**Hand-over note: visit to a builder of sheet-metal welding lines**

The customer needs a pneumatic power clamp that swings an arm onto body panels and holds them while robots weld. They expect to take 3,000 a year. Their present clamps are too bulky to stand side by side in the fixture.

**Work to be done**
- 120 N m at the arm's pivot on the work at 5 bar, which is 1.2 kN at 100 mm.
- At least 20 N m through the rest of the swing, with a contact block of up to 1.5 kg.
- Hold 380 N m when a panel springs back.
- Reach at least 100 mm from the pivot and open at least 50 degrees, in 1 s or less each way, without banging at the ends.
- Open again on 5 bar after clamping at 6 bar. The fixture's own valves cover loss of air.

**Room and mass**
- Arm closed: 400 mm high, 110 mm wide and 85 mm deep at most.
- No more than 4 kg, because one fitter changes it overhead.

**What it meets**
- Risers of ground 5/8 inch plate, with three reamed 8 mm holes in a row at 22.2 mm pitch. A replacement must come back to the same position.
- Filtered air at 5 bar, 6 bar at most, through 3/8 NPT fittings. Hoses may arrive from any of the four sides.
- The customer drills the arm for his own contact block, so it must be drillable and have a flat face toward the work.

**Surroundings**
Weld spatter and grinding dust. The maintenance crew will grease it, but will not take it off the line to do so.

**Cost**
Factory cost should stay under about 130 euros. Tooling can be spread over three years.

**Design reasoning**

## 120 N m from a narrow body

Sizing is at 5 bar. The hard part is the ratio: the contact block needs only 1.5 kg × 9.81 × 0.1 m = 1.5 N m to lift, yet the work needs 120 N m at the last moment. A fixed lever wastes air or room.

| Layout | What 120 N m asks | Result |
|---|---|---|
| Rod straight onto a 28.6 mm crank | 120 / 0.0286 = 4.2 kN, a bore of at least 103 mm | deeper than 85 mm |
| 50.8 mm bore on a long crank | 120 / 0.96 = 125 mm crank | wider than 110 mm |
| 50.8 mm bore through a toggle | 4.3 kN in the links from 0.96 kN of thrust | chosen |

A 50.8 mm bore gives 2,027 mm² × 0.5 MPa = 1,010 N, or 960 N after an allowance of 50 N for the seals. A 38.1 mm bore would leave about 520 N and, through the same toggle, 66 N m.

## How near to dead centre

The rod drives a slide pin up a track. Two links join that pin to the arm's crank. With the arm on the work, the crank stands parallel to the rod and the links lie almost square to it.

An over-centre toggle would hold without air. But its force would come from how far the steel is squeezed, so it would change with panel thickness, and the links would have to be dragged back through centre. The fixture's valves cover air loss, so I stop short of centre.

At 4.5 degrees short, with friction of 0.10 in track and pins, the link force is 960 / (0.079 + 0.10 + 0.044) = 4.3 kN. On the crank that is 123 N m, less about 2 N m in the pivot. At 8 degrees it would be only 96 N m.

The links are 28.85 mm between centres: 28.6 / cos 4.5° = 28.69, plus 0.11 for play and 0.05 for elastic give. A stroke of 38.1 mm then opens the arm 56 degrees. Through the swing the toggle acts as a lever of at least 26 mm, so 25 N m before friction.

## Two plates that straddle the riser

The track, the pivot and the riser all want support on both sides. Two side plates stand 15.9 mm apart, so a 5/8 inch (15.88 mm) riser enters the gap and fitted bolts cross it in double shear. The nose-side row has the three reamed 8 mm holes.

The plates are 6.4 mm thick, too thin for a 6.5 mm deep track. A ridge brings them to 13.5 mm there and leaves at least 6.5 mm behind the groove. The links' side thrust runs from track to pivot inside the plates, so the cylinder's bolts carry only the pull along the rod.

Cut from solid, each plate would start as a 141 × 95 × 24 mm slab of 2.5 kg. At 6,000 plates a year and this cost aim, forging wins. It asks for 5 degrees of draft and rounded rims.

## The linkage at 380 N m

Spring-back puts 380 / 0.0286 = 13.3 kN into the links.

- **Slide pin:** a round pin would touch the track on a line. Flats 9.44 mm apart give about 38 mm² at each end, so 6.65 kN makes 175 MPa, on hardened surfaces.
- **Links:** two of 22 × 3.85 mm carry 79 MPa between the eyes, and the pins press on the eyes with about 160 MPa.
- **Pivot bolt:** with the load at the arm's tip the pivot sees 10 kN. The 7.98 mm shank has two shear planes of 50 mm², so 100 MPa.
- **Arm:** it is thinned to 7.7 mm where the links pass. The hollow in its back there is the weakest place, at an estimated 290 MPa against a yield of 340 MPa. It stays normalised so that the customer can drill it; only the heel is hardened.

Pushing the links back takes 13.3 × 0.079 = 1.05 kN along the rod. Air gives 1.01 kN and friction the rest.

## Ending the stroke on the work

The arm's heel lands on a stop sleeve, but 0.1 mm clear of it when the arm is on the work, so the stop steals no clamping force. The sleeve is bored 1 mm off centre and is turned with a 3 mm pin to take up play and wear. After the heel touches, the piston has 1.8 mm left.

Each side of the piston carries a 19 mm sleeve that enters a lip ring in the cap. Over the last 8.5 mm before the cap, trapped air leaves only past a needle screw. A pressed-in retainer stops the needle backing out.

## Air from any side

Each cap has four 3/8 NPT ports, three of them plugged, all opening into one cavity. Both caps share a 63.5 × 67.5 mm section. Together they use 3,000 × (29.5 + 36) mm = 197 m a year before saw cuts, enough for an extrusion die. The clamp has no electric part and no cable; throttles and valves sit on the fixture.

## Materials and processes

| Piece | Material | Process |
|---|---|---|
| Side plates | C45 | forged, milled, track induction hardened |
| Arm | C45 | forged, milled, drilled, reamed, heel hardened |
| Links | C45 | laser cut, drilled, hardened, ground |
| Slide pin, arm pin, bushes | 100Cr6 | turned, through hardened, ground |
| Pivot and stop sleeves | 16MnCr5 | turned, case hardened, ground |
| Rod end | C45 | milled from flat bar |
| Piston rod | C45 | turned, tapped, ground, hard chromed |
| Piston | 6061-T6 | turned |
| Cushion sleeves, needles, retainers, body spacers | 11SMnPb30 | turned |
| Barrel | 6061-T6 | drawn tube, bored, hard anodised |
| Caps | 6061-T6 | extruded, sawn, turned, drilled |
| Gland | phosphor bronze | turned |
| Spacer plate | S235 | laser cut, bored, ground |
| Tie bolts, fitted bolts | 23MnB4 | cold headed, thread rolled |

Seals, wear band, plugs, lock nuts, spring pin and the three body bolts are bought in standard sizes.

## Assembly and service

The head is built lying flat on the front plate, with its bolts standing up through it: spacers, slide pin, link, arm pin, rod, arm, second link and back plate all drop on from one side. It then stands feet up, and the cylinder is stacked over the rod. Four tie bolts enter from the rear cap and screw into the plates' feet.

In service, paste is brushed into the tracks through the open top. A needle nozzle fills the rest, with the arm closed and the air off. Each link has a 1.5 mm hole from its edge to each eye, about 6 mm below the plates' top edges and clear of the arm's back. The pivot's bushes are filled through a hole in the arm's hub, from under the nose. The other two bushes need no hole: the slide pin's flats keep it from turning in the rod end, and the arm pin turns in the greased eyes if its bush runs dry.

A clamp that stays shut is freed from behind the cylinder. With the air off and both hoses vented, the plug in the middle of the rear cap comes out, and a 10-32 draw screw, 90 mm long, goes through into the end of the piston rod. Its nut, on a 25 mm washer, pulls the piston back. Under 380 N m and at friction 0.15 that takes 13.3 × (0.216 - 0.079) + 0.05 = 1.87 kN, or 145 MPa in the screw. When the toggle gives, the screw can jump out by the rest of the stroke, so the spanner is held from the side. One draw screw is packed in every crate.

Taking out the tie bolts frees the rear cap and barrel, and the piston can then be unscrewed from the rod, while the head stays on its riser.

## Check against the brief

| Target | Verdict |
|---|---|
| 120 N m at 5 bar | not shown; 121 N m at friction 0.10 leaves nothing for thicker panels or drier paste, so panel spread and bore must be settled before release |
| 20 N m through the swing | met, about 21 N m after friction and the block's 1.5 N m |
| Hold 380 N m | to be tested, at the arm's hollow, and for fatigue too, as the 290 MPa is set against yield only |
| Reach 100 mm, open 50° | met, 114 mm and 56° |
| 1 s each way, no banging | to be tested; 38.1 mm at 75 mm/s is 0.5 s before cushioning |
| Opens on 5 bar after 6 bar | met at friction 0.10: needs 0.39 of 0.95 kN; open for a sprung panel, see below |
| 400 × 110 × 85 mm | met, 354 × 96 × 70 mm; 75 mm deep with the shipping plug |
| 4 kg | met, 3.54 kg |
| Riser and position | met for the body, three reamed holes and a 15.9 mm gap; not shown for the closed arm, where the tolerances of links, pivot and stop have to be summed |
| 3/8 NPT on four sides, 6 bar | met; the barrel wall sees 6 MPa |
| Drillable arm, flat face | met, normalised C45 with a milled face of about 50 × 15.6 mm |
| Spatter, greasing in place | greasing met, through the open top and the holes in links and hub; spatter to be tested, as the linkage is open; if grit gets in, it needs a cover, which isn't in the model yet |
| 130 euros | not costed; forged plates, one cap section and standard seals serve it, but pieces, and tooling over 9,000 clamps, must be priced before release |

Weak spots, still open:
- Full torque exists only close to the end of the swing. The work must be shimmed about 0.4 mm proud of the empty arm at the tool point; with the arm held 1 degree open the torque falls below 80 N m. A panel only 0.1 mm thicker gives about 115 N m, so the customer has to say how far his panels vary.
- If the paste dries and friction reaches 0.15, clamping drops to about 91 N m. The link eyes and the pivot's bushes therefore have grease ways that can be filled on the line, and an endurance test has to set the interval that keeps friction at 0.10 or less. If none does, 120 N m at 0.15 takes a bore of about 58 mm.
- Releasing under the full 380 N m takes about 0.91 of the 0.95 kN available at friction 0.10, and more than there is if the paste dries. If the customer's panels still push that hard at release, which he has yet to say, the bore must grow. Freed by hand at the linkage, the arm could fly open at the fitter, so the draw screw frees it with the air off, from behind the cylinder and outside the arm's swing.
- The back row has two more reamed holes, but a riser at the uppermost would meet the opened arm, so the mounting drawing has to rule it out.

design.py (build123d, millimetres) builds the pieces and their assembly, and ends with product, the parts list, where each made piece names the folder of its shop programs. Its other words: bodies: what moves as one, the first standing still; joins: how the copies of a body hold; joints: a tree, each at 0 in the pose drawn; holds_by: the pair that keeps a setting, or hand, or load; loose: taken away before the rest moves; flexible: thin and springy; stops: copies that meet at the end of a range; loops: pins that close a linkage; cables: drawn only; order: each copy with the way it comes from, and how far; show: about six seconds of the product at work; stands: false if it is held, hung or bolted down; mounted: what a wall, door or bench holds; part_of: the larger machine; yearly: how many are made in a year; spec: the ratings, loads, sizes and flows of such a product; drives: what moves each axis; tools: tool points with their payload. Part 1 of 2:

FILE: design.py
"""Pneumatic toggle power clamp: 2 inch bore, 1.5 inch stroke, straight arm."""
from functools import cache
from math import acos, asin, atan2, cos, degrees, hypot, radians, sin, sqrt, tan

from build123d import *


# ---------------------------------------------------------------- standard threads: major diameter, pitch, tap drill
BOLT_D, BOLT_PITCH, BOLT_DRILL = 7.94, 1.058, 6.9  # 5/16-24 UNF
STEM_D, STEM_PITCH, STEM_DRILL = 9.53, 1.058, 8.5  # 3/8-24 UNF
NEEDLE_D, NEEDLE_PITCH, NEEDLE_DRILL = 6.35, 0.907, 5.5  # 1/4-28 UNF
MOUNT_D, MOUNT_PITCH, MOUNT_DRILL = 4.83, 0.794, 4.1  # 10-32 UNF
# Pipe threads are cut by taper taps, 1 in 16 to ASME B1.20.1; they are drawn straight, at the major diameter where their useful length ends
PORT_D, PORT_PITCH, PORT_DRILL = 16.4, 1.411, 14.68  # 3/8-18 NPT: 17.06 at the face, 10.4 long, in a 37/64 inch hole
TAPPING_D, TAPPING_PITCH, TAPPING_DRILL = 9.8, 0.941, 8.7  # 1/8-27 NPT: 10.24 at the face, 6.7 long
DRILL_POINT = 140
EDGE = 0.3  # broken edges and the mouths of holes
LEAD = 0.5  # lead-in of seats and spigots

# ---------------------------------------------------------------- cylinder
BORE, STROKE = 50.8, 38.1
BARREL_D, BARREL_L, BARREL_LEAD = 56, 75.5, 1
TIE = 23.4  # half the NFPA 1.84 inch tie-bolt square
TIE_HOLE = 8.5
CAP_HALF, CAP_FRONT, CAP_BACK = 31.75, 37.5, 30
CAP_CORNER, CAP_CORNER_R, CAP_STEP = 6, 8, 0.6  # the rounded corners lie a little under the flats
REAR_T, HEAD_T = 23.5, 30
SPIGOT_D, SPIGOT_H = BORE - 0.1, 6
RING_CORD, RING_GROOVE_W, RING_GROOVE_DEPTH = 2, 2.7, 1.6  # static O-rings, 20 % squeeze
SPIGOT_RING_Z = 2.75
CAVITY_D, CAVITY_DEPTH = 22, 19
REAR_CAVITY = 17.5  # leaves 6 mm of thread for the plug in the rear cap's floor
CUSHION_GROOVE_D, CUSHION_GROOVE_W, CUSHION_GROOVE_Z = 27, 4, 2.5
PORT_Z = -11.75  # all side holes, from the barrel's seat
PORT_THREAD, PORT_DEPTH, PORT_PASSAGE = 12.5, 16, 11  # a short-projection taper tap cuts to gauge at that depth
MOUNT_X, MOUNT_Z = 16.5, 7
MOUNT_THREAD, MOUNT_DEPTH = 7.5, 9.5
PLUG_OFFSET, NEEDLE_OFFSET = 4.5, -11
PLUG_DEPTH, PLUG_PASSAGE = 15, 8
TAPPING_THREAD, TAPPING_DEPTH, TAPPING_PASSAGE = 9, 11.5, 3
RETAINER_SEAT, RETAINER_BORE = 10, 6.5
RETAINER_D, RETAINER_L = RETAINER_SEAT + 0.05, 3  # pressed in flush
NEEDLE_BORE, NEEDLE_BORE_DEPTH, NEEDLE_THREAD, NEEDLE_DEPTH = 8, 11, 18.5, 21.5
SEAT_D, SEAT_DEPTH, BLEED_D, BLEED_AT = 3, 27, 2.5, 19.8
SPACER_T, SPACER_R = 9.5, 7

# cushion needle, three quarters of a turn off its seat
NEEDLE_SUNK, NEEDLE_HEAD_D, NEEDLE_HEAD_L = 4.5, NEEDLE_BORE - 0.1, 4.6
NEEDLE_CORD, NEEDLE_GROOVE_D, NEEDLE_GROOVE_W = 1.5, 5.6, 2
NEEDLE_RELIEF_D, NEEDLE_RELIEF_W, NEEDLE_THREAD_END = 5.1, 2, 12
NEEDLE_STEM_D, NEEDLE_CONE_AT, NEEDLE_TIP_D, NEEDLE_L = 3.6, 14.5, 2.4, 19
NEEDLE_HEX, NEEDLE_HEX_DEPTH, NEEDLE_PILOT, NEEDLE_PILOT_DEPTH = 3, 2.5, 3, 3

# gland and piston
ROD_BORE = 12.7
ROD_D = ROD_BORE - 0.06
GLAND_SEAT, GLAND_PILOT, GLAND_PLAY = 28.6, 25.4, 0.08
GLAND_SEAT_DEPTH, GLAND_NOSE = HEAD_T - CAVITY_DEPTH, 4
GLAND_BODY_L = GLAND_SEAT_DEPTH - 0.1  # so that the spacer plate bears on the head, never on the gland
GLAND_L = GLAND_SEAT_DEPTH + SPACER_T + GLAND_NOSE
ROD_SEAL_D, ROD_SEAL_W, ROD_SEAL_Z = 17.5, 3.6, 15.5  # for a 1/2 x 11/16 x 1/8 inch U-cup
WIPER_D, WIPER_W, WIPER_Z, WIPER_EXIT = 19.05, 3.2, 21, 17  # for a 1/2 inch type D wiper
OVERTRAVEL = 1.8  # once the arm touches its stop, this takes up the toggle's play; it ends 1.1 mm short of dead centre
PISTON_D, PISTON_L = 50.3, BARREL_L - 2 * SPIGOT_H - STROKE - OVERTRAVEL
PISTON_PAD_D, PISTON_PAD = 28, 0.5  # inside the bleed holes
PISTON_PILOT, PISTON_PILOT_DEPTH = 9.6, 9.5  # on the plain part of the stem, and clear of its thread's run-out
CUP_GROOVE_D, CUP_GROOVE_W, CUP_SPAN = 42.9, 4.6, 14.8
BAND_GROOVE_D, BAND_GROOVE_W = 47.6, 6.5
STEM_RING_CORD, STEM_RING_SEAT, STEM_RING_DEPTH = 1.8, 12.4, 2.4
SPANNER_D, SPANNER_DEPTH, SPANNER_X = 4, 4, 17
SLEEVE_D, SLEEVE_L, SLEEVE_NOSE_D, SLEEVE_NOSE_L = 19, 15, 17, 3
SLEEVE_LIP, SLEEVE_LIP_BORE = 3, 10
SLEEVE_SLOT_W, SLEEVE_SLOT_DEPTH = 3, 2.5

# ---------------------------------------------------------------- toggle
GAP = 15.9  # takes a ground 5/8 inch riser plate
PIVOT_X, PIVOT_Y = -28.6, 95.3  # from the rod and the feet
STOP_X, STOP_Y = -57, 104
CRANK = 28.6
ARM_POSE = 5.5  # degrees open; at 0 the arm is on the work, with its clamping face parallel to the rod
PIN_BORE, PIN_PLAY, TRACK_PLAY, FIT_PLAY = 12.7, 0.03, 0.06, 0.02
PIN_D = PIN_BORE - PIN_PLAY  # both pins and the pivot sleeve
# In the links' line of force lie the track, two eyes, two bushes and the pivot bolt's two fits. With their play taken up, and with
# what the steel gives under 4.3 kN, the links stand 4.5 degrees short of square when the arm is on the work
SLACK, GIVE, WORK_TILT = (TRACK_PLAY + 4 * PIN_PLAY + 2 * FIT_PLAY) / 2, 0.05, 4.5
LINK_CENTRES = round(-PIVOT_X / cos(radians(WORK_TILT)) + SLACK + GIVE, 2)
LINK_W, LINK_T, TONGUE_T = 22, 3.85, 7.7
BUSH_SEAT, BUSH_D, BUSH_L = 15.875, 15.92, 7.5  # 5/8 inch reamer
BUSH_BORE = PIN_BORE + 0.03  # it closes by 0.03 as the bush is pressed in
GREASE_GROOVE_D, GREASE_GROOVE_W = 13.5, 1.3  # in each bush
LINK_GREASE_D = 1.5  # from a link's edge to each eye
HUB_GREASE_D, HUB_GREASE_SLOPE = 3, 20  # degrees below square to the closed arm, so that a nozzle passes under the stop
TRACK_W, TRACK_DEPTH = 9.5, 6.5
SLIDE_PIN_L, SLIDE_PIN_FLATS, SLIDE_PIN_BODY = 28, TRACK_W - TRACK_PLAY, GAP - 0.4
POCKET_D, POCKET_DEPTH, POCKET_L = 2, 0.4, 4.5  # grease pockets in the slide pin's flats
ARM_PIN_L = GAP - 0.3
FITTED_HOLE, CLEAR_HOLE = 8, 8.5  # reamed for fitted bolts, which carry the toggle and the mounting in shear; drilled for the body bolts
STOP_D = 15.9
STOP_THROW, TOMMY_D = 1, 3.2  # a 3 mm pin turns the sleeve on its bolt, to take up play and wear
STOP_GAP = 0.1  # under the heel when the arm is on the work, so that the stop takes none of the clamping force
BODY_SPACER_D = 13

# rod end and rod
ROD_END_L, ROD_END_T, ROD_END_STEP = 39, 15, 13
ROD_END_THREAD, ROD_END_DEPTH = 14, 22.5
LOCK_PIN_D, LOCK_PIN_L, LOCK_PIN_AT = 3, 14, 17
LOCK_GROOVE_D, LOCK_GROOVE_W = 5.6, 3.6  # the pin passes through its side, at whatever angle the thread comes home
LOCK_PIN_X = (LOCK_GROOVE_D + LOCK_PIN_D) / 2 + 0.2
ROD_TOP_THREAD, ROD_TIP_D, ROD_TIP_END = 12, 8.2, 21
ROD_RELIEF_D, ROD_RELIEF_W = 8.1, 2
ROD_STEM_L, ROD_STEM_PLAIN = 39, 10
ROD_FLATS, ROD_FLATS_L, ROD_FLATS_AT = 11, 8, 7

# side plates
DRAFT, FORGE_STOCK, CUTTER_R = 5, 1.5, 0.5
PLATE_T, PLATE_L, PLATE_HALF, PLATE_NOSE, PLATE_EDGE_R = 6.4, 140.5, 31.5, 63.5, 2
PLATE_OUTLINE = [(PLATE_HALF, 122.5, 5), (-0.5, PLATE_L, 8), (-PLATE_NOSE, PLATE_L, 5), (-PLATE_NOSE, 93, 6), (-PLATE_HALF, 75.5, 6)]
RIDGE_HALF, RIDGE_TOP, RIDGE_BLEND = 17, 13.5, 4
FOOT_OUT, FOOT_ROOT, FOOT_TIP, FOOT_FILLET, FOOT_EDGE_R = 24, 12.5, 7.5, 4, 2.2
ROW_X, HOLE_FIRST, HOLE_PITCH = 24.5, 21.5, 22.2
BACK_ROW = [(ROW_X, HOLE_FIRST + i * HOLE_PITCH) for i in range(5)]
NOSE_ROW = [(-ROW_X, y) for _, y in BACK_ROW[:3]]
PIVOT, STOP = (PIVOT_X, PIVOT_Y), (STOP_X, STOP_Y)
CLEAR_HOLES, FITTED_HOLES = BACK_ROW[:3], [*BACK_ROW[3:], PIVOT, STOP, *NOSE_ROW[::-1]]
SCALLOP_R, SCALLOP_SLOPE = 9, 42
SPOTFACE_D, SPOTFACE_DEPTH = 20, 1
PILOT_DEPTH = GLAND_NOSE + 0.5

# arm: x toward its back, y from the pivot to the tip
ARM_T, ARM_L, ARM_BACK, ARM_FRONT, ARM_FACE, ARM_FACE_FROM = GAP - 0.3, 114.3, 14, 15.1, 14.3, 60
ARM_HUB_R, HEEL_X = 12.7, -31.5
HUB_BUSH_Z = (ARM_T - BUSH_L) / 2 - 0.1  # two bushes, just under the hub's sides
HEEL_Y = STOP_Y - PIVOT_Y + STOP_D / 2 + STOP_GAP  # the pad that lands on the stop
PAD_STOCK, HEEL_FROM, RUNOUT_R = 1.7, -21, 1  # forged pads under the clamping face and the heel
WAIST_X, WAIST_Y, WAIST_R = 10, 46, 15  # the hollow of the back, where the blade's slant runs out into the crank's boss
ARM_OUTLINE = [(ARM_HUB_R, 0, 0), (ARM_HUB_R, 35, 10), (WAIST_X, WAIST_Y, WAIST_R), (ARM_BACK, 55, 20), (ARM_BACK, ARM_L, 4),
               (-ARM_FACE - PAD_STOCK, ARM_L, 4), (-ARM_FACE - PAD_STOCK, ARM_FACE_FROM + 4, 4), (-ARM_FRONT, ARM_FACE_FROM + 1, 4),
               (-ARM_FRONT, 50.5, 19), (HEEL_X, 34, 8), (HEEL_X, HEEL_Y - PAD_STOCK, 3), (-ARM_HUB_R, HEEL_Y - PAD_STOCK, 5), (-ARM_HUB_R, 0, 0)]
RECESS_R, RECESS_RISE, RECESS_FALL, RECESS_TOP, RECESS_OUT = 12.5, 40, 32, 40.5, 20

# fasteners and fittings
HEX_AF, BOLT_HEAD_H, CROSS_BOLT_L, BOLT_THREAD_L = 12.7, 5.2, 38.1, 22
THREAD_BLANK_D, UNDER_HEAD_R = 7.25, 0.4  # a rolled 5/16-24 thread rises from this diameter, which the tie bolts have all along
TIE_BOLT_L = 147
FITTED_D, FITTED_L = FITTED_HOLE - FIT_PLAY, 26.3  # the ground shank reaches 4 mm into the back plate
FITTED_CONE, FITTED_THREAD_L = 0.6, 10.1
HEX_CHAMFER = 0.7
NUT_HEX_H, NUT_H, NUT_CROWN_D = 3.6, 6.7, 11.5
PLUG_L, PLUG_HEX, PLUG_HEX_DEPTH = 10.3, 7.94, 5
SMALL_PLUG_L, SMALL_PLUG_HEX, SMALL_PLUG_HEX_DEPTH = 6.4, 4.76, 3.5
BARREL_RING_BORE, GLAND_RING_BORE, STEM_RING_BORE, NEEDLE_RING_BORE = 47, 25, 9.2, 5.5
PISTON_CUP_H, ROD_CUP_H, LIP_SPRING = 4, 3.2, 0.3
SHIPPING_FLANGE_D, SHIPPING_FLANGE_H, SHIPPING_DISH_D, SHIPPING_BORE, SHIPPING_L = 22.5, 3, 20, 14, 8
SHIPPING_PROUD = 2.5  # its taper grips before its flange meets the face
LABEL_T, LABEL_R = 0.1, 3
TYPE_LABEL, TYPE_LABEL_Z, TYPE_LABEL_TURN = (63, 36), 53.5, -17
WARNING_LABEL, WARNING_LABEL_Z, WARNING_LABEL_TURN = (76, 32), 17.5, -13

# ---------------------------------------------------------------- heights, and the toggle as it stands
Z_REAR = BOLT_HEAD_H + REAR_T
Z_HEAD = Z_REAR + BARREL_L
Z_SPACER = Z_HEAD + HEAD_T
Z_FEET = Z_SPACER + SPACER_T
Z_PIVOT = Z_FEET + PIVOT_Y


def toggle(opening):
    """With the arm so many degrees open: the arm pin's x and z, and the slide pin's z."""
    x, z = PIVOT_X + CRANK * sin(radians(opening)), Z_PIVOT + CRANK * cos(radians(opening))
    return x, z, z - sqrt(LINK_CENTRES**2 - x**2)


def link_tilt(opening):
    """The links' angle from square to the rod."""
    _, z_arm_pin, z_slide = toggle(opening)
    return degrees(asin((z_arm_pin - z_slide) / LINK_CENTRES))


def arm_opening(z_slide):
    """The arm's angle from the work, with the slide pin at that height."""
    rise = z_slide - Z_PIVOT
    span = hypot(PIVOT_X, rise)
    return degrees(atan2(-PIVOT_X, rise) - acos((CRANK**2 + span**2 - LINK_CENTRES**2) / (2 * CRANK * span)))


X_ARM_PIN, Z_ARM_PIN, Z_SLIDE = toggle(ARM_POSE)
ARM_CLOSED = -degrees(STOP_GAP / (PIVOT_X - STOP_X - STOP_THROW))  # with no work, on the stop
TO_CLOSED = toggle(ARM_CLOSED)[2] - Z_SLIDE
TO_OPEN = TO_CLOSED - STROKE
ARM_OPEN, LINK_TILT = arm_opening(Z_SLIDE + TO_OPEN), link_tilt(ARM_POSE)
Z_PISTON = Z_REAR + SPIGOT_H - TO_OPEN
Z_ROD = Z_PISTON + PISTON_L + SLEEVE_LIP
ROD_L = Z_SLIDE - ROD_END_L - Z_ROD  # between its shoulders
TIE_HOLES = [(x, y) for x in (-TIE, TIE) for y in (-TIE, TIE)]
UP = (Align.CENTER, Align.CENTER, Align.MIN)
DOWN = (Align.CENTER, Align.CENTER, Align.MAX)


# ---------------------------------------------------------------- features
class Turned(BasePartObject):
    """A section of (radius, z) points, revolved about z."""

    def __init__(self, *points, mode=Mode.ADD):
        section = Face(Wire.make_polygon([(r, 0, z) for r, z in points]))
        super().__init__(Solid.revolve(section, 360, Axis.Z), mode=mode)


class Drilled(Turned):
    """A hole down from z = 0, with a chamfered mouth and the drill's point or a flat floor."""

    def __init__(self, d, depth, mouth=0, flat=False):
        r = d / 2
        top = [(r + mouth, 0), (r, -mouth)] if mouth else [(r, 0)]
        point = 0 if flat else r / tan(radians(DRILL_POINT / 2))
        super().__init__((0, 0), *top, (r, -depth), (0, -depth - point), mode=Mode.SUBTRACT)


class Through(Turned):
    """A hole from z0 up to z1, chamfered at both mouths."""

    def __init__(self, d, z0, z1, mouth=EDGE):
        r = d / 2
        super().__init__((0, z0), (r + mouth, z0), (r, z0 + mouth), (r, z1 - mouth), (r + mouth, z1), (0, z1), mode=Mode.SUBTRACT)


class Groove(Turned):
    """A ring groove between two diameters, centred on z."""

    def __init__(self, d0, d1, z, width):
        a, b = z - width / 2, z + width / 2
        super().__init__((d0 / 2, a), (d1 / 2, a), (d1 / 2, b), (d0 / 2, b), mode=Mode.SUBTRACT)


class Sunk(BasePartObject):
    """A round recess down from z = 0, with the bull-nose cutter's radius at its floor."""

    def __init__(self, d, depth):
        room = Solid.make_cylinder(d / 2, depth, Plane.XY.offset(-depth))
        super().__init__(room.fillet(CUTTER_R, [room.edges().sort_by(Axis.Z)[0]]), mode=Mode.SUBTRACT)


def rounded(corners):
    """An outline through (x, y, radius) corners."""
    with BuildSketch() as outline:
        Polygon(*[(x, y) for x, y, _ in corners], align=None)
        for x, y, radius in corners:
            if radius:
                fillet(outline.vertices().sort_by_distance((x, y, 0))[0], radius)
    return outline.sketch


def sleeve(outer, bore, length, chamfer_size=EDGE, throw=0):
    """A plain sleeve about z = 0; with a throw its outside lies off the bore."""
    with BuildPart() as part:
        with Locations((throw, 0)):
            Cylinder(outer / 2, length)
        chamfer(part.edges().filter_by(GeomType.CIRCLE), chamfer_size)
        Through(bore, -length / 2, length / 2)
    return part.part


# ---------------------------------------------------------------- side plates: x across, y up from the foot, z out from the inner face
FOOT_STOCK = FORGE_STOCK + FOOT_OUT * tan(radians(DRAFT))


def plate_outline():
    return rounded([(-PLATE_HALF, -FOOT_STOCK, 0), (PLATE_HALF, -FOOT_STOCK, 0), *PLATE_OUTLINE])


@cache
def plate_forging():
    """The forged side of the front plate, with stock under its foot."""
    outline, wide = plate_outline(), PLATE_NOSE + 5
    with BuildPart() as plate:
        # web and ridge
        with BuildSketch(Plane.XZ.offset(FOOT_STOCK + 1)) as section:
            with BuildLine():
                Polyline((-RIDGE_HALF, PLATE_T), (-wide, PLATE_T), (-wide, 0), (wide, 0), (wide, PLATE_T), (RIDGE_HALF, PLATE_T))
                ThreePointArc((RIDGE_HALF, PLATE_T), (0, RIDGE_TOP), (-RIDGE_HALF, PLATE_T))
            make_face()
            fillet([v for v in section.vertices() if abs(abs(v.X) - RIDGE_HALF) < 0.01], RIDGE_BLEND)
        extrude(amount=-(PLATE_L + 10))
        # outturned foot, blended into both
        with BuildSketch(Plane.YZ):
            Polygon((-FOOT_STOCK - 1, 0), (FOOT_ROOT, 0), (FOOT_TIP, FOOT_OUT), (-FOOT_STOCK - 1, FOOT_OUT), align=None)
        extrude(amount=wide, both=True)
        slope = plate.faces().filter_by(lambda f: f.normal_at().Y > 0.9 and f.center().Y < FOOT_ROOT)[0]
        fillet(slope.edges().filter_by(lambda e: e.center().Z < RIDGE_TOP + 0.1 and abs(e.center().X) < wide - 1), FOOT_FILLET)
        fillet(plate.edges().filter_by(Axis.X).group_by(Axis.Z)[-1].sort_by(Axis.Y)[-1], FOOT_EDGE_R)
        # drafted outline with a rounded rim
        extrude(outline, amount=FOOT_OUT + 1, taper=DRAFT, mode=Mode.INTERSECT)
        flanks = plate.faces().filter_by(lambda f: abs(f.normal_at().Z - sin(radians(DRAFT))) < 0.002)
        edges = [e for f in flanks for e in f.edges()]
        fillet([e for e in edges if sum(e.is_same(o) for o in edges) == 1 and e.center().Z > 1 and e.center().Y > 0], PLATE_EDGE_R)
        # scallops in the ridge give room to bolt heads and nuts
        rise = RIDGE_TOP - PLATE_T
        with Locations(*[(x, y, PLATE_T) for x, y in BACK_ROW[1:] + NOSE_ROW[1:]]):
            Cone(SCALLOP_R, SCALLOP_R + rise / tan(radians(SCALLOP_SLOPE)), rise, align=UP, mode=Mode.SUBTRACT)
    return plate.part


@cache
def make_front_plate():
    forging = plate_forging()
    with BuildPart() as plate:
        add(forging)
        split(bisect_by=Plane.XZ, keep=Keep.BOTTOM)
        # track for the slide pin, and its lead-in
        with BuildSketch(Plane.XZ):
            RectangleRounded(TRACK_W, 2 * TRACK_DEPTH, CUTTER_R)
        extrude(amount=-PLATE_L, mode=Mode.SUBTRACT)
        with BuildSketch(Plane.XZ):
            Trapezoid(TRACK_W + 2 * EDGE, 2 * EDGE, 45, align=(Align.CENTER, Align.MIN))
        extrude(amount=-PLATE_L, mode=Mode.SUBTRACT)
        # mounting, pivot and stop holes
        with Locations(Plane.XY.rotated((0, 180, 0))):
            with Locations(*[(-x, y) for x, y in CLEAR_HOLES]):
                Drilled(CLEAR_HOLE, PLATE_T + 1, EDGE)
            with Locations(*[(-x, y) for x, y in FITTED_HOLES]):
                Drilled(FITTED_HOLE, PLATE_T + 1, EDGE)
        with Locations(*[(x, y, PLATE_T) for x, y in (PIVOT, STOP)]):
            Drilled(FITTED_HOLE, LEAD + 1, LEAD)  # lead-in for the fitted bolts
        with Locations(*[(x, y, FOOT_OUT) for x, y in (BACK_ROW[0], NOSE_ROW[0])]):
            Sunk(SPOTFACE_D, FOOT_OUT - PLATE_T + SPOTFACE_DEPTH)
        # under the foot: tapped holes for the tie bolts, and the seat on the gland's nose
        with Locations(Plane.XZ):
            with Locations((-TIE, TIE - GAP / 2), (TIE, TIE - GAP / 2)):
                Drilled(BOLT_D, FOOT_ROOT, EDGE, flat=True)
            with Locations((0, -GAP / 2)):
                Sunk(GLAND_PILOT, PILOT_DEPTH)
    return plate.part


def make_back_plate():
    front = make_front_plate()
    with BuildPart() as plate:
        add(front)
        mirror(about=Plane.YZ, mode=Mode.REPLACE)
    return plate.part


# ---------------------------------------------------------------- arm and linkage
def arm_outline():
    blade = rounded(ARM_OUTLINE)
    with BuildSketch() as outline:
        add(blade)
        Circle(ARM_HUB_R)
    return outline.sketch


def arm_recess(out=RECESS_OUT):
    """Where the arm is thinned for the links; it is open toward the back, as far as out."""
    span = out + RECESS_R
    low = CRANK - RECESS_R * tan(radians(45 - RECESS_FALL / 2))
    return rounded([(out, RECESS_TOP + span * tan(radians(RECESS_RISE)), 0), (-RECESS_R, RECESS_TOP, RECESS_R),
                    (-RECESS_R, low, RECESS_R), (out, low - span * tan(radians(RECESS_FALL)), 0)])


def make_arm():
    outline, recess = arm_outline(), arm_recess()
    with BuildPart() as room:
        extrude(recess.moved(Pos(Z=TONGUE_T / 2)), amount=ARM_T, dir=(0, 0, 1))
        fillet(room.edges().group_by(Axis.Z)[0], CUTTER_R)
        mirror(about=Plane.XY)
    with BuildPart() as arm:
        # forged outline, drafted both ways from the parting
        extrude(outline, amount=ARM_T / 2, taper=DRAFT)
        mirror(about=Plane.XY)
        # milled clamping face and stop pad
        with BuildSketch():
            with Locations((-ARM_FACE, ARM_FACE_FROM)):
                RectangleRounded(ARM_T, ARM_L, RUNOUT_R, align=(Align.MAX, Align.MIN))
            with Locations((HEEL_FROM, HEEL_Y)):
                RectangleRounded(ARM_T, ARM_T, RUNOUT_R, align=(Align.MAX, Align.MAX))
        extrude(amount=ARM_T, both=True, mode=Mode.SUBTRACT)
        # link recesses
        add(room.part, mode=Mode.SUBTRACT)
        Through(BUSH_SEAT, -ARM_T / 2, ARM_T / 2)
        with Locations((0, CRANK)):
            Through(BUSH_SEAT, -TONGUE_T / 2, TONGUE_T / 2)
        # grease hole to the gap between the hub's two bushes
        slope, reach = radians(HUB_GREASE_SLOPE), ARM_HUB_R + EDGE
        with Locations(Plane((-reach * cos(slope), -reach * sin(slope), 0), z_dir=(-cos(slope), -sin(slope), 0))):
            Drilled(HUB_GREASE_D, reach / 2, LEAD + EDGE)
    return arm.part


def make_link():
    with BuildPart() as link:
        with BuildSketch():
            SlotCenterToCenter(LINK_CENTRES, LINK_W)
        extrude(amount=LINK_T)
        with GridLocations(LINK_CENTRES, 0, 2, 1):
            Through(PIN_BORE, 0, LINK_T)
        # grease holes to both eyes, from above and behind
        with Locations(*[Plane((x, 0, LINK_T / 2), z_dir=(1, 1, 0)) for x in (-LINK_CENTRES / 2, LINK_CENTRES / 2)]):
            Cylinder(LINK_GREASE_D / 2, LINK_W, align=UP, mode=Mode.SUBTRACT)
    return link.part


def make_slide_pin():
    with BuildPart() as pin:
        Cylinder(PIN_D / 2, SLIDE_PIN_L)
        # two flats at each end slide in the tracks
        with GridLocations(SLIDE_PIN_FLATS + PIN_D, 0, 2, 1), Locations(*[(0, 0, z * (SLIDE_PIN_BODY + PIN_D) / 2) for z in (-1, 1)]):
            Box(PIN_D, PIN_D, PIN_D, mode=Mode.SUBTRACT)
        ends = pin.edges().group_by(Axis.Z)
        chamfer(ends[0] + ends[-1], LEAD)
        # a grease pocket in each flat, across the way that it slides
        with GridLocations(SLIDE_PIN_FLATS + POCKET_D - 2 * POCKET_DEPTH, 0, 2, 1), Locations(*[(0, 0, z * SLIDE_PIN_L / 2) for z in (-1, 1)]):
            Cylinder(POCKET_D / 2, 2 * POCKET_L, mode=Mode.SUBTRACT)
    return pin.part


def make_arm_pin():
    with BuildPart() as pin:
        Cylinder(PIN_D / 2, ARM_PIN_L)
        chamfer(pin.edges().filter_by(GeomType.CIRCLE), LEAD)
    return pin.part


def make_pin_bush():
    blank = sleeve(BUSH_D, BUSH_BORE, BUSH_L, LEAD)
    with BuildPart() as bush:
        add(blank)
        Groove(0, GREASE_GROOVE_D, 0, GREASE_GROOVE_W)
    return bush.part


def make_pivot_sleeve():
    return sleeve(PIN_D, FITTED_HOLE, GAP)


def make_stop_sleeve():
    blank = sleeve(STOP_D, FITTED_HOLE, GAP, LEAD, throw=STOP_THROW)
    with BuildPart() as stop:
        add(blank)
        # tommy hole in the underside
        with Locations(Plane((STOP_THROW, -STOP_D / 2, 0), z_dir=(0, -1, 0))):
            Drilled(TOMMY_D, STOP_D / 2)
    return stop.part


def make_body_spacer():
    return sleeve(BODY_SPACER_D, CLEAR_HOLE, GAP)


def rod_end_outline():
    with BuildSketch() as outline:
        Rectangle(LINK_W, ROD_END_L, align=(Align.CENTER, Align.MAX))
        Circle(LINK_W / 2)
    return outline.sketch


def make_rod_end():
    outline = rod_end_outline()
    with BuildPart() as end:
        extrude(outline, amount=ROD_END_T / 2, both=True)
        # tongue between the links
        with Locations(*[(0, -ROD_END_STEP, z * (TONGUE_T + ROD_END_T) / 2) for z in (-1, 1)]):
            Box(2 * LINK_W, ROD_END_L, ROD_END_T, align=(Align.CENTER, Align.MIN, Align.CENTER), mode=Mode.SUBTRACT)
        with Locations((0, 0, TONGUE_T / 2)):
            Drilled(BUSH_SEAT, TONGUE_T, EDGE)
        with Locations(Plane.XZ.offset(ROD_END_L)):
            Drilled(STEM_D, ROD_END_THREAD, EDGE, flat=True)
            Drilled(STEM_DRILL, ROD_END_DEPTH)
        with Locations((LOCK_PIN_X, LOCK_PIN_AT - ROD_END_L, ROD_END_T / 2)):
            Drilled(LOCK_PIN_D, ROD_END_T, EDGE)
    return end.part


# ---------------------------------------------------------------- piston and rod
def make_piston_rod():  # z = 0 at the shoulder for the piston
    stem, rod, tip, thread_end = STEM_D / 2, ROD_D / 2, ROD_TIP_D / 2, ROD_L + ROD_TOP_THREAD
    start = stem - tip
    with BuildPart() as part:
        Turned((0, -ROD_STEM_L), (tip, -ROD_STEM_L), (stem, start - ROD_STEM_L), (stem, 0), (rod - EDGE, 0), (rod, EDGE),
               (rod, ROD_L - LEAD), (rod - LEAD, ROD_L), (stem, ROD_L), (stem, thread_end - start), (tip, thread_end),
               (tip, ROD_L + ROD_TIP_END - LEAD), (tip - LEAD, ROD_L + ROD_TIP_END), (0, ROD_L + ROD_TIP_END))
        Groove(ROD_RELIEF_D, ROD_D, ROD_L + ROD_RELIEF_W / 2, ROD_RELIEF_W)
        Groove(LOCK_GROOVE_D, ROD_D, ROD_L + LOCK_PIN_AT, LOCK_GROOVE_W)
        # spanner flats
        with Locations(*[(0, y * (ROD_FLATS + ROD_D) / 2, ROD_L - ROD_FLATS_AT) for y in (-1, 1)]):
            Box(ROD_D, ROD_D, ROD_FLATS_L, mode=Mode.SUBTRACT)
        # tapped 10-32 for the draw screw that frees the clamp with the air off
        with Locations(Plane.XY.offset(-ROD_STEM_L).rotated((180, 0, 0))):
            Drilled(MOUNT_D, MOUNT_THREAD, EDGE, flat=True)
            Drilled(MOUNT_DRILL, MOUNT_DEPTH)
    return part.part


CUP_Z = [PISTON_L / 2 - CUP_SPAN / 2, PISTON_L / 2 + CUP_SPAN / 2]


def make_piston():
    with BuildPart() as piston:
        with Locations((0, 0, PISTON_PAD)):
            Cylinder(PISTON_D / 2, PISTON_L - 2 * PISTON_PAD, align=UP)
        chamfer(piston.edges().filter_by(GeomType.CIRCLE), LEAD)
        # raised pads let the air under the faces at the ends of the stroke
        Cylinder(PISTON_PAD_D / 2, PISTON_L, align=UP)
        for z in CUP_Z:
            Groove(CUP_GROOVE_D, BORE, z, CUP_GROOVE_W)
        Groove(BAND_GROOVE_D, BORE, PISTON_L / 2, BAND_GROOVE_W)
        Through(STEM_D, 0, PISTON_L)
        with Locations((0, 0, PISTON_L)):
            Drilled(STEM_RING_SEAT, STEM_RING_DEPTH, EDGE, flat=True)
            Drilled(PISTON_PILOT, PISTON_PILOT_DEPTH)
        with Locations(Plane.XY.offset(PISTON_PAD).rotated((180, 0, 0))):
            with GridLocations(2 * SPANNER_X, 0, 2, 1):
                Drilled(SPANNER_D, SPANNER_DEPTH)
    return piston.part


def cushion_sleeve():
    """z = 0 against the piston; the tapered nose finds the cushion ring."""
    r = SLEEVE_D / 2
    return (0, 0), (r - EDGE, 0), (r, EDGE), (r, SLEEVE_L - SLEEVE_NOSE_L), (SLEEVE_NOSE_D / 2, SLEEVE_L), (0, SLEEVE_L)


def make_front_sleeve():  # the rod's shoulder clamps its lip
    with BuildPart() as part:
        Turned(*cushion_sleeve())
        Through(SLEEVE_LIP_BORE, 0, SLEEVE_L)
        with Locations((0, 0, SLEEVE_L)):
            Drilled(ROD_BORE, SLEEVE_L - SLEEVE_LIP, EDGE, flat=True)
    return part.part


def make_rear_sleeve():  # it is the piston's jam nut too
    with BuildPart() as part:
        Turned(*cushion_sleeve())
        Through(STEM_D, 0, SLEEVE_L)
        with Locations((0, 0, SLEEVE_L)):
            Box(SLEEVE_D, SLEEVE_SLOT_W, SLEEVE_SLOT_DEPTH, align=DOWN, mode=Mode.SUBTRACT)
    return part.part


# ---------------------------------------------------------------- cylinder
def make_barrel():
    inner, outer, ramp = BORE / 2, BARREL_D / 2, BARREL_LEAD * tan(radians(30))
    with BuildPart() as barrel:
        Turned((inner + ramp, 0), (outer - EDGE, 0), (outer, EDGE), (outer, BARREL_L - EDGE), (outer - EDGE, BARREL_L),
               (inner + ramp, BARREL_L), (inner, BARREL_L - BARREL_LEAD), (inner, BARREL_LEAD))
    return barrel.part


def cap_outline():
    """The extruded section of both caps; it stands out further on the side of the port."""
    c, x, step = CAP_CORNER, CAP_HALF, CAP_STEP
    with BuildSketch() as outline:
        with BuildLine():
            front = Polyline((0, -CAP_FRONT), (x - c, -CAP_FRONT), (x - c, step - CAP_FRONT))
            side = Polyline((x - step, c - CAP_FRONT), (x, c - CAP_FRONT), (x, CAP_BACK - c), (x - step, CAP_BACK - c))
            back = Polyline((x - c, CAP_BACK - step), (x - c, CAP_BACK), (0, CAP_BACK))
            RadiusArc(front @ 1, side @ 0, -CAP_CORNER_R)
            RadiusArc(side @ 1, back @ 0, -CAP_CORNER_R)
            mirror(about=Plane.YZ)
        make_face()
    return outline.sketch


PORT_FACE = Plane((0, -CAP_FRONT, PORT_Z), x_dir=(1, 0, 0), z_dir=(0, -1, 0))
MOUNT_HOLES = [(-MOUNT_X, MOUNT_Z), (MOUNT_X, -MOUNT_Z)]


def spare_faces(hand):
    """The three faces with a spare port, each with its x toward that port; the first has the needle, the others a gauge tapping."""
    return [Plane((-hand * CAP_HALF, 0, PORT_Z), x_dir=(0, 1, 0), z_dir=(-hand, 0, 0)),
            Plane((hand * CAP_HALF, 0, PORT_Z), x_dir=(0, 1, 0), z_dir=(hand, 0, 0)),
            Plane((0, CAP_BACK, PORT_Z), x_dir=(hand, 0, 0), z_dir=(0, 1, 0))]


def bleed_hole(hand):
    return hand * (BLEED_AT - CAP_HALF), NEEDLE_OFFSET


def passage_depth(face):
    """From a face to well inside the cavity."""
    return Vector(face.origin.X, face.origin.Y).length - CAVITY_D / 4


def cap(thickness, hand, cavity=CAVITY_DEPTH):
    """z = 0 at the barrel's seat, with the spigot above it. The caps are handed, so that both needles lie under the nose."""
    outline = cap_outline()
    with BuildPart() as part:
        extrude(outline, amount=-thickness)
        # spigot with its O-ring groove
        Cylinder(SPIGOT_D / 2, SPIGOT_H, align=UP)
        chamfer(part.edges().sort_by(Axis.Z)[-1], LEAD)
        Groove(BORE - 2 * RING_GROOVE_DEPTH, BORE, SPIGOT_RING_Z, RING_GROOVE_W)
        # cavity for the cushion sleeve and its ring
        with Locations((0, 0, SPIGOT_H)):
            Drilled(CAVITY_D, SPIGOT_H + cavity, LEAD, flat=True)
        Groove(0, CUSHION_GROOVE_D, CUSHION_GROOVE_Z, CUSHION_GROOVE_W)
        with Locations(*TIE_HOLES):
            Drilled(TIE_HOLE, thickness, EDGE)
        # working port, 3/8 NPT, between two holes for a bolt-on block
        with Locations(PORT_FACE):
            Drilled(PORT_D, PORT_THREAD, LEAD, flat=True)
            Drilled(PORT_DRILL, PORT_DEPTH)
            Drilled(PORT_PASSAGE, passage_depth(PORT_FACE))
            with Locations(*MOUNT_HOLES):
                Drilled(MOUNT_D, MOUNT_THREAD, EDGE, flat=True)
                Drilled(MOUNT_DRILL, MOUNT_DEPTH)
        # spare ports, 3/8 NPT
        needle_face, *other_faces = spare_faces(hand)
        for face in (needle_face, *other_faces):
            with Locations(face * Pos(PLUG_OFFSET, 0)):
                Drilled(PORT_D, PORT_THREAD, LEAD, flat=True)
                Drilled(PORT_DRILL, PLUG_DEPTH)
                Drilled(PLUG_PASSAGE, passage_depth(face))
        # gauge tappings, 1/8 NPT, which open into the cavity only
        with Locations(*[face * Pos(NEEDLE_OFFSET, 0) for face in other_faces]):
            Drilled(TAPPING_D, TAPPING_THREAD, EDGE, flat=True)
            Drilled(TAPPING_DRILL, TAPPING_DEPTH)
            Drilled(TAPPING_PASSAGE, SEAT_DEPTH)
        # the one needle's seat, which trapped air reaches through the spigot
        with Locations(needle_face * Pos(NEEDLE_OFFSET, 0)):
            Drilled(RETAINER_SEAT, RETAINER_L, EDGE, flat=True)
            with Locations((0, 0, -RETAINER_L)):
                Drilled(NEEDLE_BORE, NEEDLE_BORE_DEPTH - RETAINER_L, LEAD, flat=True)
            Drilled(NEEDLE_D, NEEDLE_THREAD, flat=True)
            Drilled(NEEDLE_DRILL, NEEDLE_DEPTH)
            Drilled(SEAT_D, SEAT_DEPTH)
        with Locations((*bleed_hole(hand), SPIGOT_H)):
            Drilled(BLEED_D, SPIGOT_H - PORT_Z)
    return part.part


def make_rear_cap():
    blank = cap(REAR_T, 1, REAR_CAVITY)
    with BuildPart() as rear:
        add(blank)
        # way in for the draw screw, closed by a 1/8 NPT plug
        with Locations(Plane.XY.offset(-REAR_T).rotated((180, 0, 0))):
            Drilled(TAPPING_D, REAR_T - REAR_CAVITY + 1, EDGE, flat=True)
    return rear.part


def make_front_head():
    blank = cap(HEAD_T, -1)
    with BuildPart() as head:
        add(blank)
        with Locations(Plane.XY.offset(-HEAD_T).rotated((180, 0, 0))):
            Drilled(GLAND_SEAT, GLAND_SEAT_DEPTH, LEAD, flat=True)
    return head.part


def make_gland():
    body, pilot = (GLAND_SEAT - GLAND_PLAY) / 2, (GLAND_PILOT - GLAND_PLAY) / 2
    with BuildPart() as gland:
        Turned((0, 0), (body - LEAD, 0), (body, LEAD), (body, GLAND_BODY_L), (pilot, GLAND_BODY_L),
               (pilot, GLAND_L - LEAD), (pilot - LEAD, GLAND_L), (0, GLAND_L))
        Groove(GLAND_SEAT - 2 * RING_GROOVE_DEPTH, GLAND_SEAT, GLAND_BODY_L / 2, RING_GROOVE_W)
        Through(ROD_BORE, 0, GLAND_L, LEAD)
        Groove(0, ROD_SEAL_D, ROD_SEAL_Z, ROD_SEAL_W)
        Groove(0, WIPER_D, WIPER_Z, WIPER_W)
        with Locations((0, 0, GLAND_L)):
            Drilled(WIPER_EXIT, GLAND_L - WIPER_Z, EDGE, flat=True)
    return gland.part


def spacer_outline():
    return rounded([(x, y, SPACER_R) for x, y in ((CAP_HALF, -CAP_FRONT), (CAP_HALF, CAP_BACK), (-CAP_HALF, CAP_BACK), (-CAP_HALF, -CAP_FRONT))])


def make_spacer_plate():
    outline = spacer_outline()
    with BuildPart() as plate:
        extrude(outline, amount=SPACER_T)
        chamfer(plate.faces().filter_by(Axis.Z).edges(), LEAD)
        Through(GLAND_PILOT, 0, SPACER_T)
        with Locations(*TIE_HOLES):
            Through(TIE_HOLE, 0, SPACER_T)
    return plate.part


def make_cushion_needle():
    head, thread, stem = NEEDLE_HEAD_D / 2, NEEDLE_D / 2, NEEDLE_STEM_D / 2
    start = thread - NEEDLE_RELIEF_D / 2
    with BuildPart() as needle:
        Turned((0, 0), (head - EDGE, 0), (head, -EDGE), (head, EDGE - NEEDLE_HEAD_L), (head - EDGE, -NEEDLE_HEAD_L), (thread, -NEEDLE_HEAD_L),
               (thread, start - NEEDLE_THREAD_END), (thread - start, -NEEDLE_THREAD_END), (stem, -NEEDLE_THREAD_END),
               (stem, -NEEDLE_CONE_AT), (NEEDLE_TIP_D / 2, -NEEDLE_L), (0, -NEEDLE_L))
        Groove(NEEDLE_GROOVE_D, NEEDLE_BORE, -NEEDLE_HEAD_L / 2, NEEDLE_GROOVE_W)
        Groove(NEEDLE_RELIEF_D, NEEDLE_BORE, -NEEDLE_HEAD_L - NEEDLE_RELIEF_W / 2, NEEDLE_RELIEF_W)
        Drilled(NEEDLE_PILOT, NEEDLE_PILOT_DEPTH, LEAD)
        with BuildSketch():
            RegularPolygon(NEEDLE_HEX / 2, 6, major_radius=False)
        extrude(amount=-NEEDLE_HEX_DEPTH, mode=Mode.SUBTRACT)
    return needle.part


def make_needle_retainer():  # the needle's head backs out against it, and the key passes through
    return sleeve(RETAINER_D, RETAINER_BORE, RETAINER_L)


# ---------------------------------------------------------------- special bolts
def hexagon(height):
    """A 1/2 inch hexagon on z = 0 with its upper corners turned off."""
    flat, corner = HEX_AF / 2, HEX_AF / sqrt(3) + 0.1
    with BuildPart() as part:
        with BuildSketch():
            RegularPolygon(flat, 6, major_radius=False)
        extrude(amount=height)
        Turned((0, 0), (corner, 0), (corner, height - HEX_CHAMFER), (flat - 0.1, height), (0, height), mode=Mode.INTERSECT)
    return part.part


def headed_bolt(shank_d, shank_l, length, thread_l):
    """A hexagon bolt along -z, with a plain shank and a rolled thread."""
    head, r, end = hexagon(BOLT_HEAD_H), BOLT_D / 2, thread_l - length
    with BuildPart() as bolt:
        add(head)
        Cylinder(shank_d / 2, shank_l, align=DOWN)
        fillet(bolt.edges().filter_by(GeomType.CIRCLE).filter_by_position(Axis.Z, 0, 0), UNDER_HEAD_R)
        Turned((0, end), (r, end), (r, -length), (0, -length))
    return bolt.part


def make_tie_bolt():
    return headed_bolt(THREAD_BLANK_D, TIE_BOLT_L, TIE_BOLT_L, BOLT_THREAD_L)


def make_fitted_bolt():  # pivot and stop: both shear planes lie on the ground shank
    blank, neck = headed_bolt(FITTED_D, FITTED_L, CROSS_BOLT_L, FITTED_THREAD_L), THREAD_BLANK_D / 2
    with BuildPart() as bolt:
        add(blank)
        # a cone leads the shank into its holes
        Turned((0, -FITTED_L), (FITTED_D / 2, -FITTED_L), (neck, -FITTED_L - FITTED_CONE), (neck, -CROSS_BOLT_L), (0, -CROSS_BOLT_L))
    return bolt.part


# ---------------------------------------------------------------- bought parts
def make_cross_bolt():
    head = hexagon(BOLT_HEAD_H)
    with BuildPart() as bolt:
        add(head)
        Cylinder(BOLT_D / 2, CROSS_BOLT_L, align=DOWN)
        chamfer(bolt.edges().sort_by(Axis.Z)[0], LEAD)
    return bolt.part


def make_lock_nut():
    body = hexagon(NUT_HEX_H)
    with BuildPart() as nut:
        add(body)
        Turned((0, NUT_HEX_H), (NUT_CROWN_D / 2, NUT_HEX_H), (NUT_CROWN_D / 2 - 0.8, NUT_H), (0, NUT_H))
        Hole(BOLT_D / 2)
        with Locations((0, 0, NUT_H)), PolarLocations(0, 3, angular_range=180):
            Box(HEX_AF, 0.5, 2, align=DOWN, mode=Mode.SUBTRACT)
    return nut.part


def flush_plug(d, length, key, key_depth):
    with BuildPart() as plug:
        Cylinder(d / 2, length, align=DOWN)
        chamfer(plug.edges().filter_by(GeomType.CIRCLE), LEAD)
        with BuildSketch():
            RegularPolygon(key / 2, 6, major_radius=False)
        extrude(amount=-key_depth, mode=Mode.SUBTRACT)
    return plug.part


def make_pipe_plug():
    return flush_plug(PORT_D, PLUG_L, PLUG_HEX, PLUG_HEX_DEPTH)


def make_small_plug():
    return flush_plug(TAPPING_D, SMALL_PLUG_L, SMALL_PLUG_HEX, SMALL_PLUG_HEX_DEPTH)


def make_locking_pin():
    with BuildPart() as pin:
        Cylinder(LOCK_PIN_D / 2, LOCK_PIN_L)
        chamfer(pin.edges().filter_by(GeomType.CIRCLE), 0.2)
        Hole(0.9)
        Box(LOCK_PIN_D, 0.4, LOCK_PIN_L, align=(Align.MIN, Align.CENTER, Align.CENTER), mode=Mode.SUBTRACT)
    return pin.part


def o_ring(bore, cord):
    with BuildPart() as ring:
        Torus((bore + cord) / 2, cord / 2)
    return ring.part


def u_cup(inner_d, outer_d, height):  # lips toward +z, drawn as they spring out
    a, b, h, lip = inner_d / 2, outer_d / 2, height / 2, LIP_SPRING
    with BuildPart() as cup:
        Turned((a + 0.1, -h), (b - 0.1, -h), (b - 0.1, 0), (b + lip, h - 0.5), (b - 0.6, h), ((a + b) / 2, 0), (a + 0.6, h), (a - lip, h - 0.5), (a + 0.1, 0))
    return cup.part


def make_wiper():
    a, b, neck, h = ROD_BORE / 2, WIPER_D / 2, WIPER_EXIT / 2, WIPER_W / 2 - 0.1
    with BuildPart() as wiper:
        Turned((a + 1, -h), (b, -h), (b, h), (neck, h), (a + 0.3, GLAND_L - WIPER_Z), (a - LIP_SPRING, GLAND_L - WIPER_Z), (a + 1, h))
    return wiper.part


def make_cushion_ring():  # trapped air presses its lip on the sleeve, and supply air lifts it
    a, b, h = SLEEVE_D / 2, CUSHION_GROOVE_D / 2, CUSHION_GROOVE_W / 2 - 0.1
    with BuildPart() as ring:
        Turned((a + 1, -h), (b, -h), (b + LIP_SPRING, h - 0.5), (b - 0.6, h), ((a + b) / 2, 0), (a + 0.4, h), (a - LIP_SPRING, h - 0.5))
    return ring.part


def make_wear_band():
    with BuildPart() as band:
        Cylinder(BORE / 2 - 0.04, BAND_GROOVE_W - 0.15)
        Hole(BAND_GROOVE_D / 2)
        Box(BORE, 1.5, BAND_GROOVE_W, align=(Align.MIN, Align.CENTER, Align.CENTER), mode=Mode.SUBTRACT)
    return band.part


def make_shipping_plug():
    r, flange, dish, bore = PORT_D / 2, SHIPPING_FLANGE_D / 2, SHIPPING_DISH_D / 2, SHIPPING_BORE / 2
    floor, rim = SHIPPING_PROUD + SHIPPING_FLANGE_H / 2, SHIPPING_PROUD + SHIPPING_FLANGE_H
    with BuildPart() as plug:
        Turned((0, -SHIPPING_L), (r - 1, -SHIPPING_L), (r, -2), (r, SHIPPING_PROUD), (flange, SHIPPING_PROUD), (flange, rim), (dish, rim),
               (dish - EDGE, floor), (bore, floor), (bore - 1, 1 - SHIPPING_L), (0, 1 - SHIPPING_L))
        fillet(plug.edges().group_by(Axis.Z)[-1], 0.5)
    return plug.part


def label(width, height):
    """A blank label round the barrel, centred on -y."""
    with BuildPart() as film:
        Cylinder(BARREL_D / 2 + LABEL_T, height)
        Hole(BARREL_D / 2)
        with BuildSketch(Plane.XZ):
            RectangleRounded(BARREL_D * sin(width / BARREL_D), height, LABEL_R)
        extrude(amount=BARREL_D, mode=Mode.INTERSECT)
    return film.part


def make_type_label():
    return label(*TYPE_LABEL)


def make_warning_label():
    return label(*WARNING_LABEL)

# ---------------------------------------------------------------- places
ACROSS = Rot(90, 0, 0)  # a piece's z along the pins, toward the side of the ports
FLIP = Rot(0, 180, 0)
REAR, HEAD = Pos(0, 0, Z_REAR), Pos(0, 0, Z_HEAD) * FLIP
GLAND, PISTON = Pos(0, 0, Z_HEAD + CAVITY_DEPTH), Pos(0, 0, Z_PISTON)
SLIDE = Pos(0, 0, Z_SLIDE) * ACROSS
ARM = Pos(PIVOT_X, 0, Z_PIVOT) * Rot(0, ARM_POSE, 0) * ACROSS
LINKS = Pos(X_ARM_PIN / 2, 0, (Z_SLIDE + Z_ARM_PIN) / 2) * Rot(0, LINK_TILT, 0) * ACROSS
LINK_PLAY = 0.05
FACES = [place * face.location for place, hand in ((REAR, 1), (HEAD, -1)) for face in spare_faces(hand)]
NEEDLE_MOUTHS = [FACES[k] * Pos(NEEDLE_OFFSET, 0) for k in (0, 3)]
TAPPINGS = [FACES[k] * Pos(NEEDLE_OFFSET, 0) for k in (1, 2, 4, 5)]
DRAW_HOLE = Pos(0, 0, BOLT_HEAD_H) * FLIP  # in the middle of the rear cap
NEEDLES = [mouth * Pos(Z=-NEEDLE_SUNK) for mouth in NEEDLE_MOUTHS]
CROSS = [Pos(x, 0, Z_FEET + y) * ACROSS for x, y in (*BACK_ROW[:3], PIVOT, STOP)]
SEATS = [GAP / 2 + PLATE_T - SPOTFACE_DEPTH] + [GAP / 2 + PLATE_T] * 4
HEAD_TURNS = [20, 25, 0, 0, 0]
BOLTS = [place * Pos(Z=seat) * Rot(Z=turn) for place, seat, turn in zip(CROSS, SEATS, HEAD_TURNS)]
Z_REAR_PORT, Z_FRONT_PORT = Z_REAR + PORT_Z, Z_HEAD - PORT_Z

if __name__ == "__main__":
    link, bush, spacer, needle = make_link(), make_pin_bush(), make_body_spacer(), make_cushion_needle()
    cross_bolt, tie_bolt, nut, pipe_plug = make_cross_bolt(), make_tie_bolt(), make_lock_nut(), make_pipe_plug()
    barrel_ring, needle_ring, cushion_ring = o_ring(BARREL_RING_BORE, RING_CORD), o_ring(NEEDLE_RING_BORE, NEEDLE_CORD), make_cushion_ring()
    piston_cup, fitted_bolt, small_plug, retainer = u_cup(CUP_GROOVE_D, BORE, PISTON_CUP_H), make_fitted_bolt(), make_small_plug(), make_needle_retainer()
    assembly = Compound(children=[
        REAR * make_rear_cap(),  # Rear cap-1
        REAR * make_barrel(),  # Barrel-1
        HEAD * make_front_head(),  # Front head-1
        *[place * Pos(Z=SPIGOT_RING_Z) * barrel_ring for place in (REAR, HEAD)],  # Barrel O-ring
        *[place * Pos(Z=CUSHION_GROOVE_Z) * cushion_ring for place in (REAR, HEAD)],  # Cushion ring
        *[face * Pos(PLUG_OFFSET, 0) * pipe_plug for face in FACES],  # Pipe plug
        *[place * small_plug for place in (*TAPPINGS, DRAW_HOLE)],  # Small plug
        *[place * needle for place in NEEDLES],  # Cushion needle
        *[place * Pos(Z=-NEEDLE_HEAD_L / 2) * needle_ring for place in NEEDLES],  # Needle O-ring
        *[mouth * Pos(Z=-RETAINER_L / 2) * retainer for mouth in NEEDLE_MOUTHS],  # Needle retainer
        GLAND * make_gland(),  # Gland-1
        GLAND * Pos(Z=GLAND_BODY_L / 2) * o_ring(GLAND_RING_BORE, RING_CORD),  # Gland O-ring-1
        GLAND * Pos(Z=ROD_SEAL_Z) * FLIP * u_cup(ROD_BORE, ROD_SEAL_D, ROD_CUP_H),  # Rod seal-1
        GLAND * Pos(Z=WIPER_Z) * make_wiper(),  # Wiper-1
        Pos(0, 0, Z_SPACER) * make_spacer_plate(),  # Spacer plate-1
        PISTON * make_piston(),  # Piston-1
        PISTON * Pos(Z=CUP_Z[0]) * FLIP * piston_cup,  # Piston seal-1
        PISTON * Pos(Z=CUP_Z[1]) * piston_cup,  # Piston seal-2
        PISTON * Pos(Z=PISTON_L / 2) * make_wear_band(),  # Wear band-1
        PISTON * Pos(Z=PISTON_L - STEM_RING_DEPTH / 2) * o_ring(STEM_RING_BORE, STEM_RING_CORD),  # Piston O-ring-1
        PISTON * Pos(Z=PISTON_L) * make_front_sleeve(),  # Front sleeve-1
        PISTON * FLIP * make_rear_sleeve(),  # Rear sleeve-1
        Pos(0, 0, Z_ROD) * make_piston_rod(),  # Piston rod-1
        SLIDE * make_rod_end(),  # Rod end-1
        SLIDE * Pos(LOCK_PIN_X, LOCK_PIN_AT - ROD_END_L) * make_locking_pin(),  # Locking pin-1
        SLIDE * bush,  # Pin bush-1
        SLIDE * make_slide_pin(),  # Slide pin-1
        LINKS * Pos(Z=TONGUE_T / 2 + LINK_PLAY) * link,  # Link-1
        LINKS * Pos(Z=-TONGUE_T / 2 - LINK_PLAY - LINK_T) * link,  # Link-2
        ARM * make_arm(),  # Arm-1
        ARM * Pos(0, CRANK) * bush,  # Pin bush-2
        ARM * Pos(Z=HUB_BUSH_Z) * bush,  # Pin bush-3
        ARM * Pos(Z=-HUB_BUSH_Z) * bush,  # Pin bush-4
        ARM * Pos(0, CRANK) * make_arm_pin(),  # Arm pin-1
        Pos(0, -GAP / 2, Z_FEET) * ACROSS * make_front_plate(),  # Front plate-1
        Pos(0, GAP / 2, Z_FEET) * Rot(0, 0, 180) * ACROSS * make_back_plate(),  # Back plate-1
        *[place * spacer for place in CROSS[:3]],  # Body spacer
        CROSS[3] * make_pivot_sleeve(),  # Pivot sleeve-1
        CROSS[4] * make_stop_sleeve(),  # Stop sleeve-1
        *[place * cross_bolt for place in BOLTS[:3]],  # Cross bolt
        *[place * fitted_bolt for place in BOLTS[3:]],  # Fitted bolt
        *[place * FLIP * Pos(Z=seat) * Rot(Z=30) * nut for place, seat in zip(CROSS, SEATS)],  # Lock nut
        *[Pos(x, y, BOLT_HEAD_H) * FLIP * tie_bolt for x, y in TIE_HOLES],  # Tie bolt
        Pos(0, -CAP_FRONT, Z_FRONT_PORT) * ACROSS * make_shipping_plug(),  # Shipping plug-1
        Pos(0, 0, Z_REAR + TYPE_LABEL_Z) * Rot(Z=TYPE_LABEL_TURN) * make_type_label(),  # Type label-1
        Pos(0, 0, Z_REAR + WARNING_LABEL_Z) * Rot(Z=WARNING_LABEL_TURN) * make_warning_label(),  # Warning label-1
    ])


def thread(male, d, pitch, z0, z1):
    return {"male": male, "d": d, "pitch": pitch, "from": [0, 0, z0], "to": [0, 0, z1]}


def made(folder, material, finish, *threads):
    return {"folder": folder, "material": material, "finish": finish, **({"threads": list(threads)} if threads else {})}


def rubber(name, material="rubber NBR"):
    return {"bought": name, "material": material, "finish": "black rubber"}


def each(piece, numbers):
    return [f"{piece}-{n}" for n in numbers]


def outward(place):
    """The way that a plug or needle comes out."""
    return [round(v) for v in place.z_axis.direction]


def cap_steps(name, n):
    """A cap with its two rings, five plugs and one needle."""
    up, out = 1 if n == 1 else -1, outward(NEEDLES[n - 1])
    return [{"put": [name]},
            {"put": [f"Cushion ring-{n}"], "from": [0, 0, up], "travel": 15},
            {"put": [f"Barrel O-ring-{n}"], "from": [0, 0, up], "travel": 15},
            {"group": f"needle {n}", "steps": [{"put": [f"Cushion needle-{n}"]}, {"put": [f"Needle O-ring-{n}"], "from": out, "travel": 8}]},
            {"put": [f"@needle {n}"], "from": out, "travel": 28},
            {"put": [f"Needle retainer-{n}"], "from": out, "travel": 8},
            *[{"put": [f"Pipe plug-{k}"], "from": outward(FACES[k - 1]), "travel": 20} for k in range(3 * n - 2, 3 * n + 1)],
            *[{"put": [f"Small plug-{k}"], "from": outward(TAPPINGS[k - 1]), "travel": 15} for k in (2 * n - 1, 2 * n)]]


ABOVE, BELOW, NEAR, FAR = [0, 0, 1], [0, 0, -1], [0, -1, 0], [0, 1, 0]
ARM_TIP = [round(v, 1) for v in (ARM * Pos(-ARM_FACE, 100)).position]
NEEDLE_CAPS = {1: "Rear cap-1", 2: "Front head-1"}
SEAT_AT = NEEDLE_DEPTH + (NEEDLE_DRILL - SEAT_D) / 2 / tan(radians(DRILL_POINT / 2))
NEEDLE_SEALS_AT = NEEDLE_SUNK + NEEDLE_CONE_AT + (NEEDLE_L - NEEDLE_CONE_AT) * (NEEDLE_STEM_D - SEAT_D) / (NEEDLE_STEM_D - NEEDLE_TIP_D)
NEEDLE_SHUT = 360 * (NEEDLE_SEALS_AT - SEAT_AT) / NEEDLE_PITCH
NEEDLE_OUT = 360 * (NEEDLE_SUNK - RETAINER_L) / NEEDLE_PITCH
STEEL, ALUMINIUM, BLACK = "steel C45", "aluminium 6061-T6", "blackened steel"

product = {
    "name": "Pneumatic toggle power clamp",
    "yearly": 3000,
    "part_of": "welding fixture",
    "stands": False,
    "mounted": ["Front plate-1", "Back plate-1"],  # bolted to the fixture's riser, which enters the gap
    "pieces": {
        "Front plate": made("front_plate", STEEL, BLACK),
        "Back plate": made("back_plate", STEEL, BLACK),
        "Arm": made("arm", STEEL, "#c4716a paint"),
        "Link": made("link", STEEL, BLACK),
        "Slide pin": made("slide_pin", "bearing steel 100Cr6", "steel"),
        "Arm pin": made("arm_pin", "bearing steel 100Cr6", "steel"),
        "Pin bush": made("pin_bush", "bearing steel 100Cr6", "steel"),
        "Pivot sleeve": made("pivot_sleeve", "case-hardening steel 16MnCr5", "steel"),
        "Stop sleeve": made("stop_sleeve", "case-hardening steel 16MnCr5", "steel"),
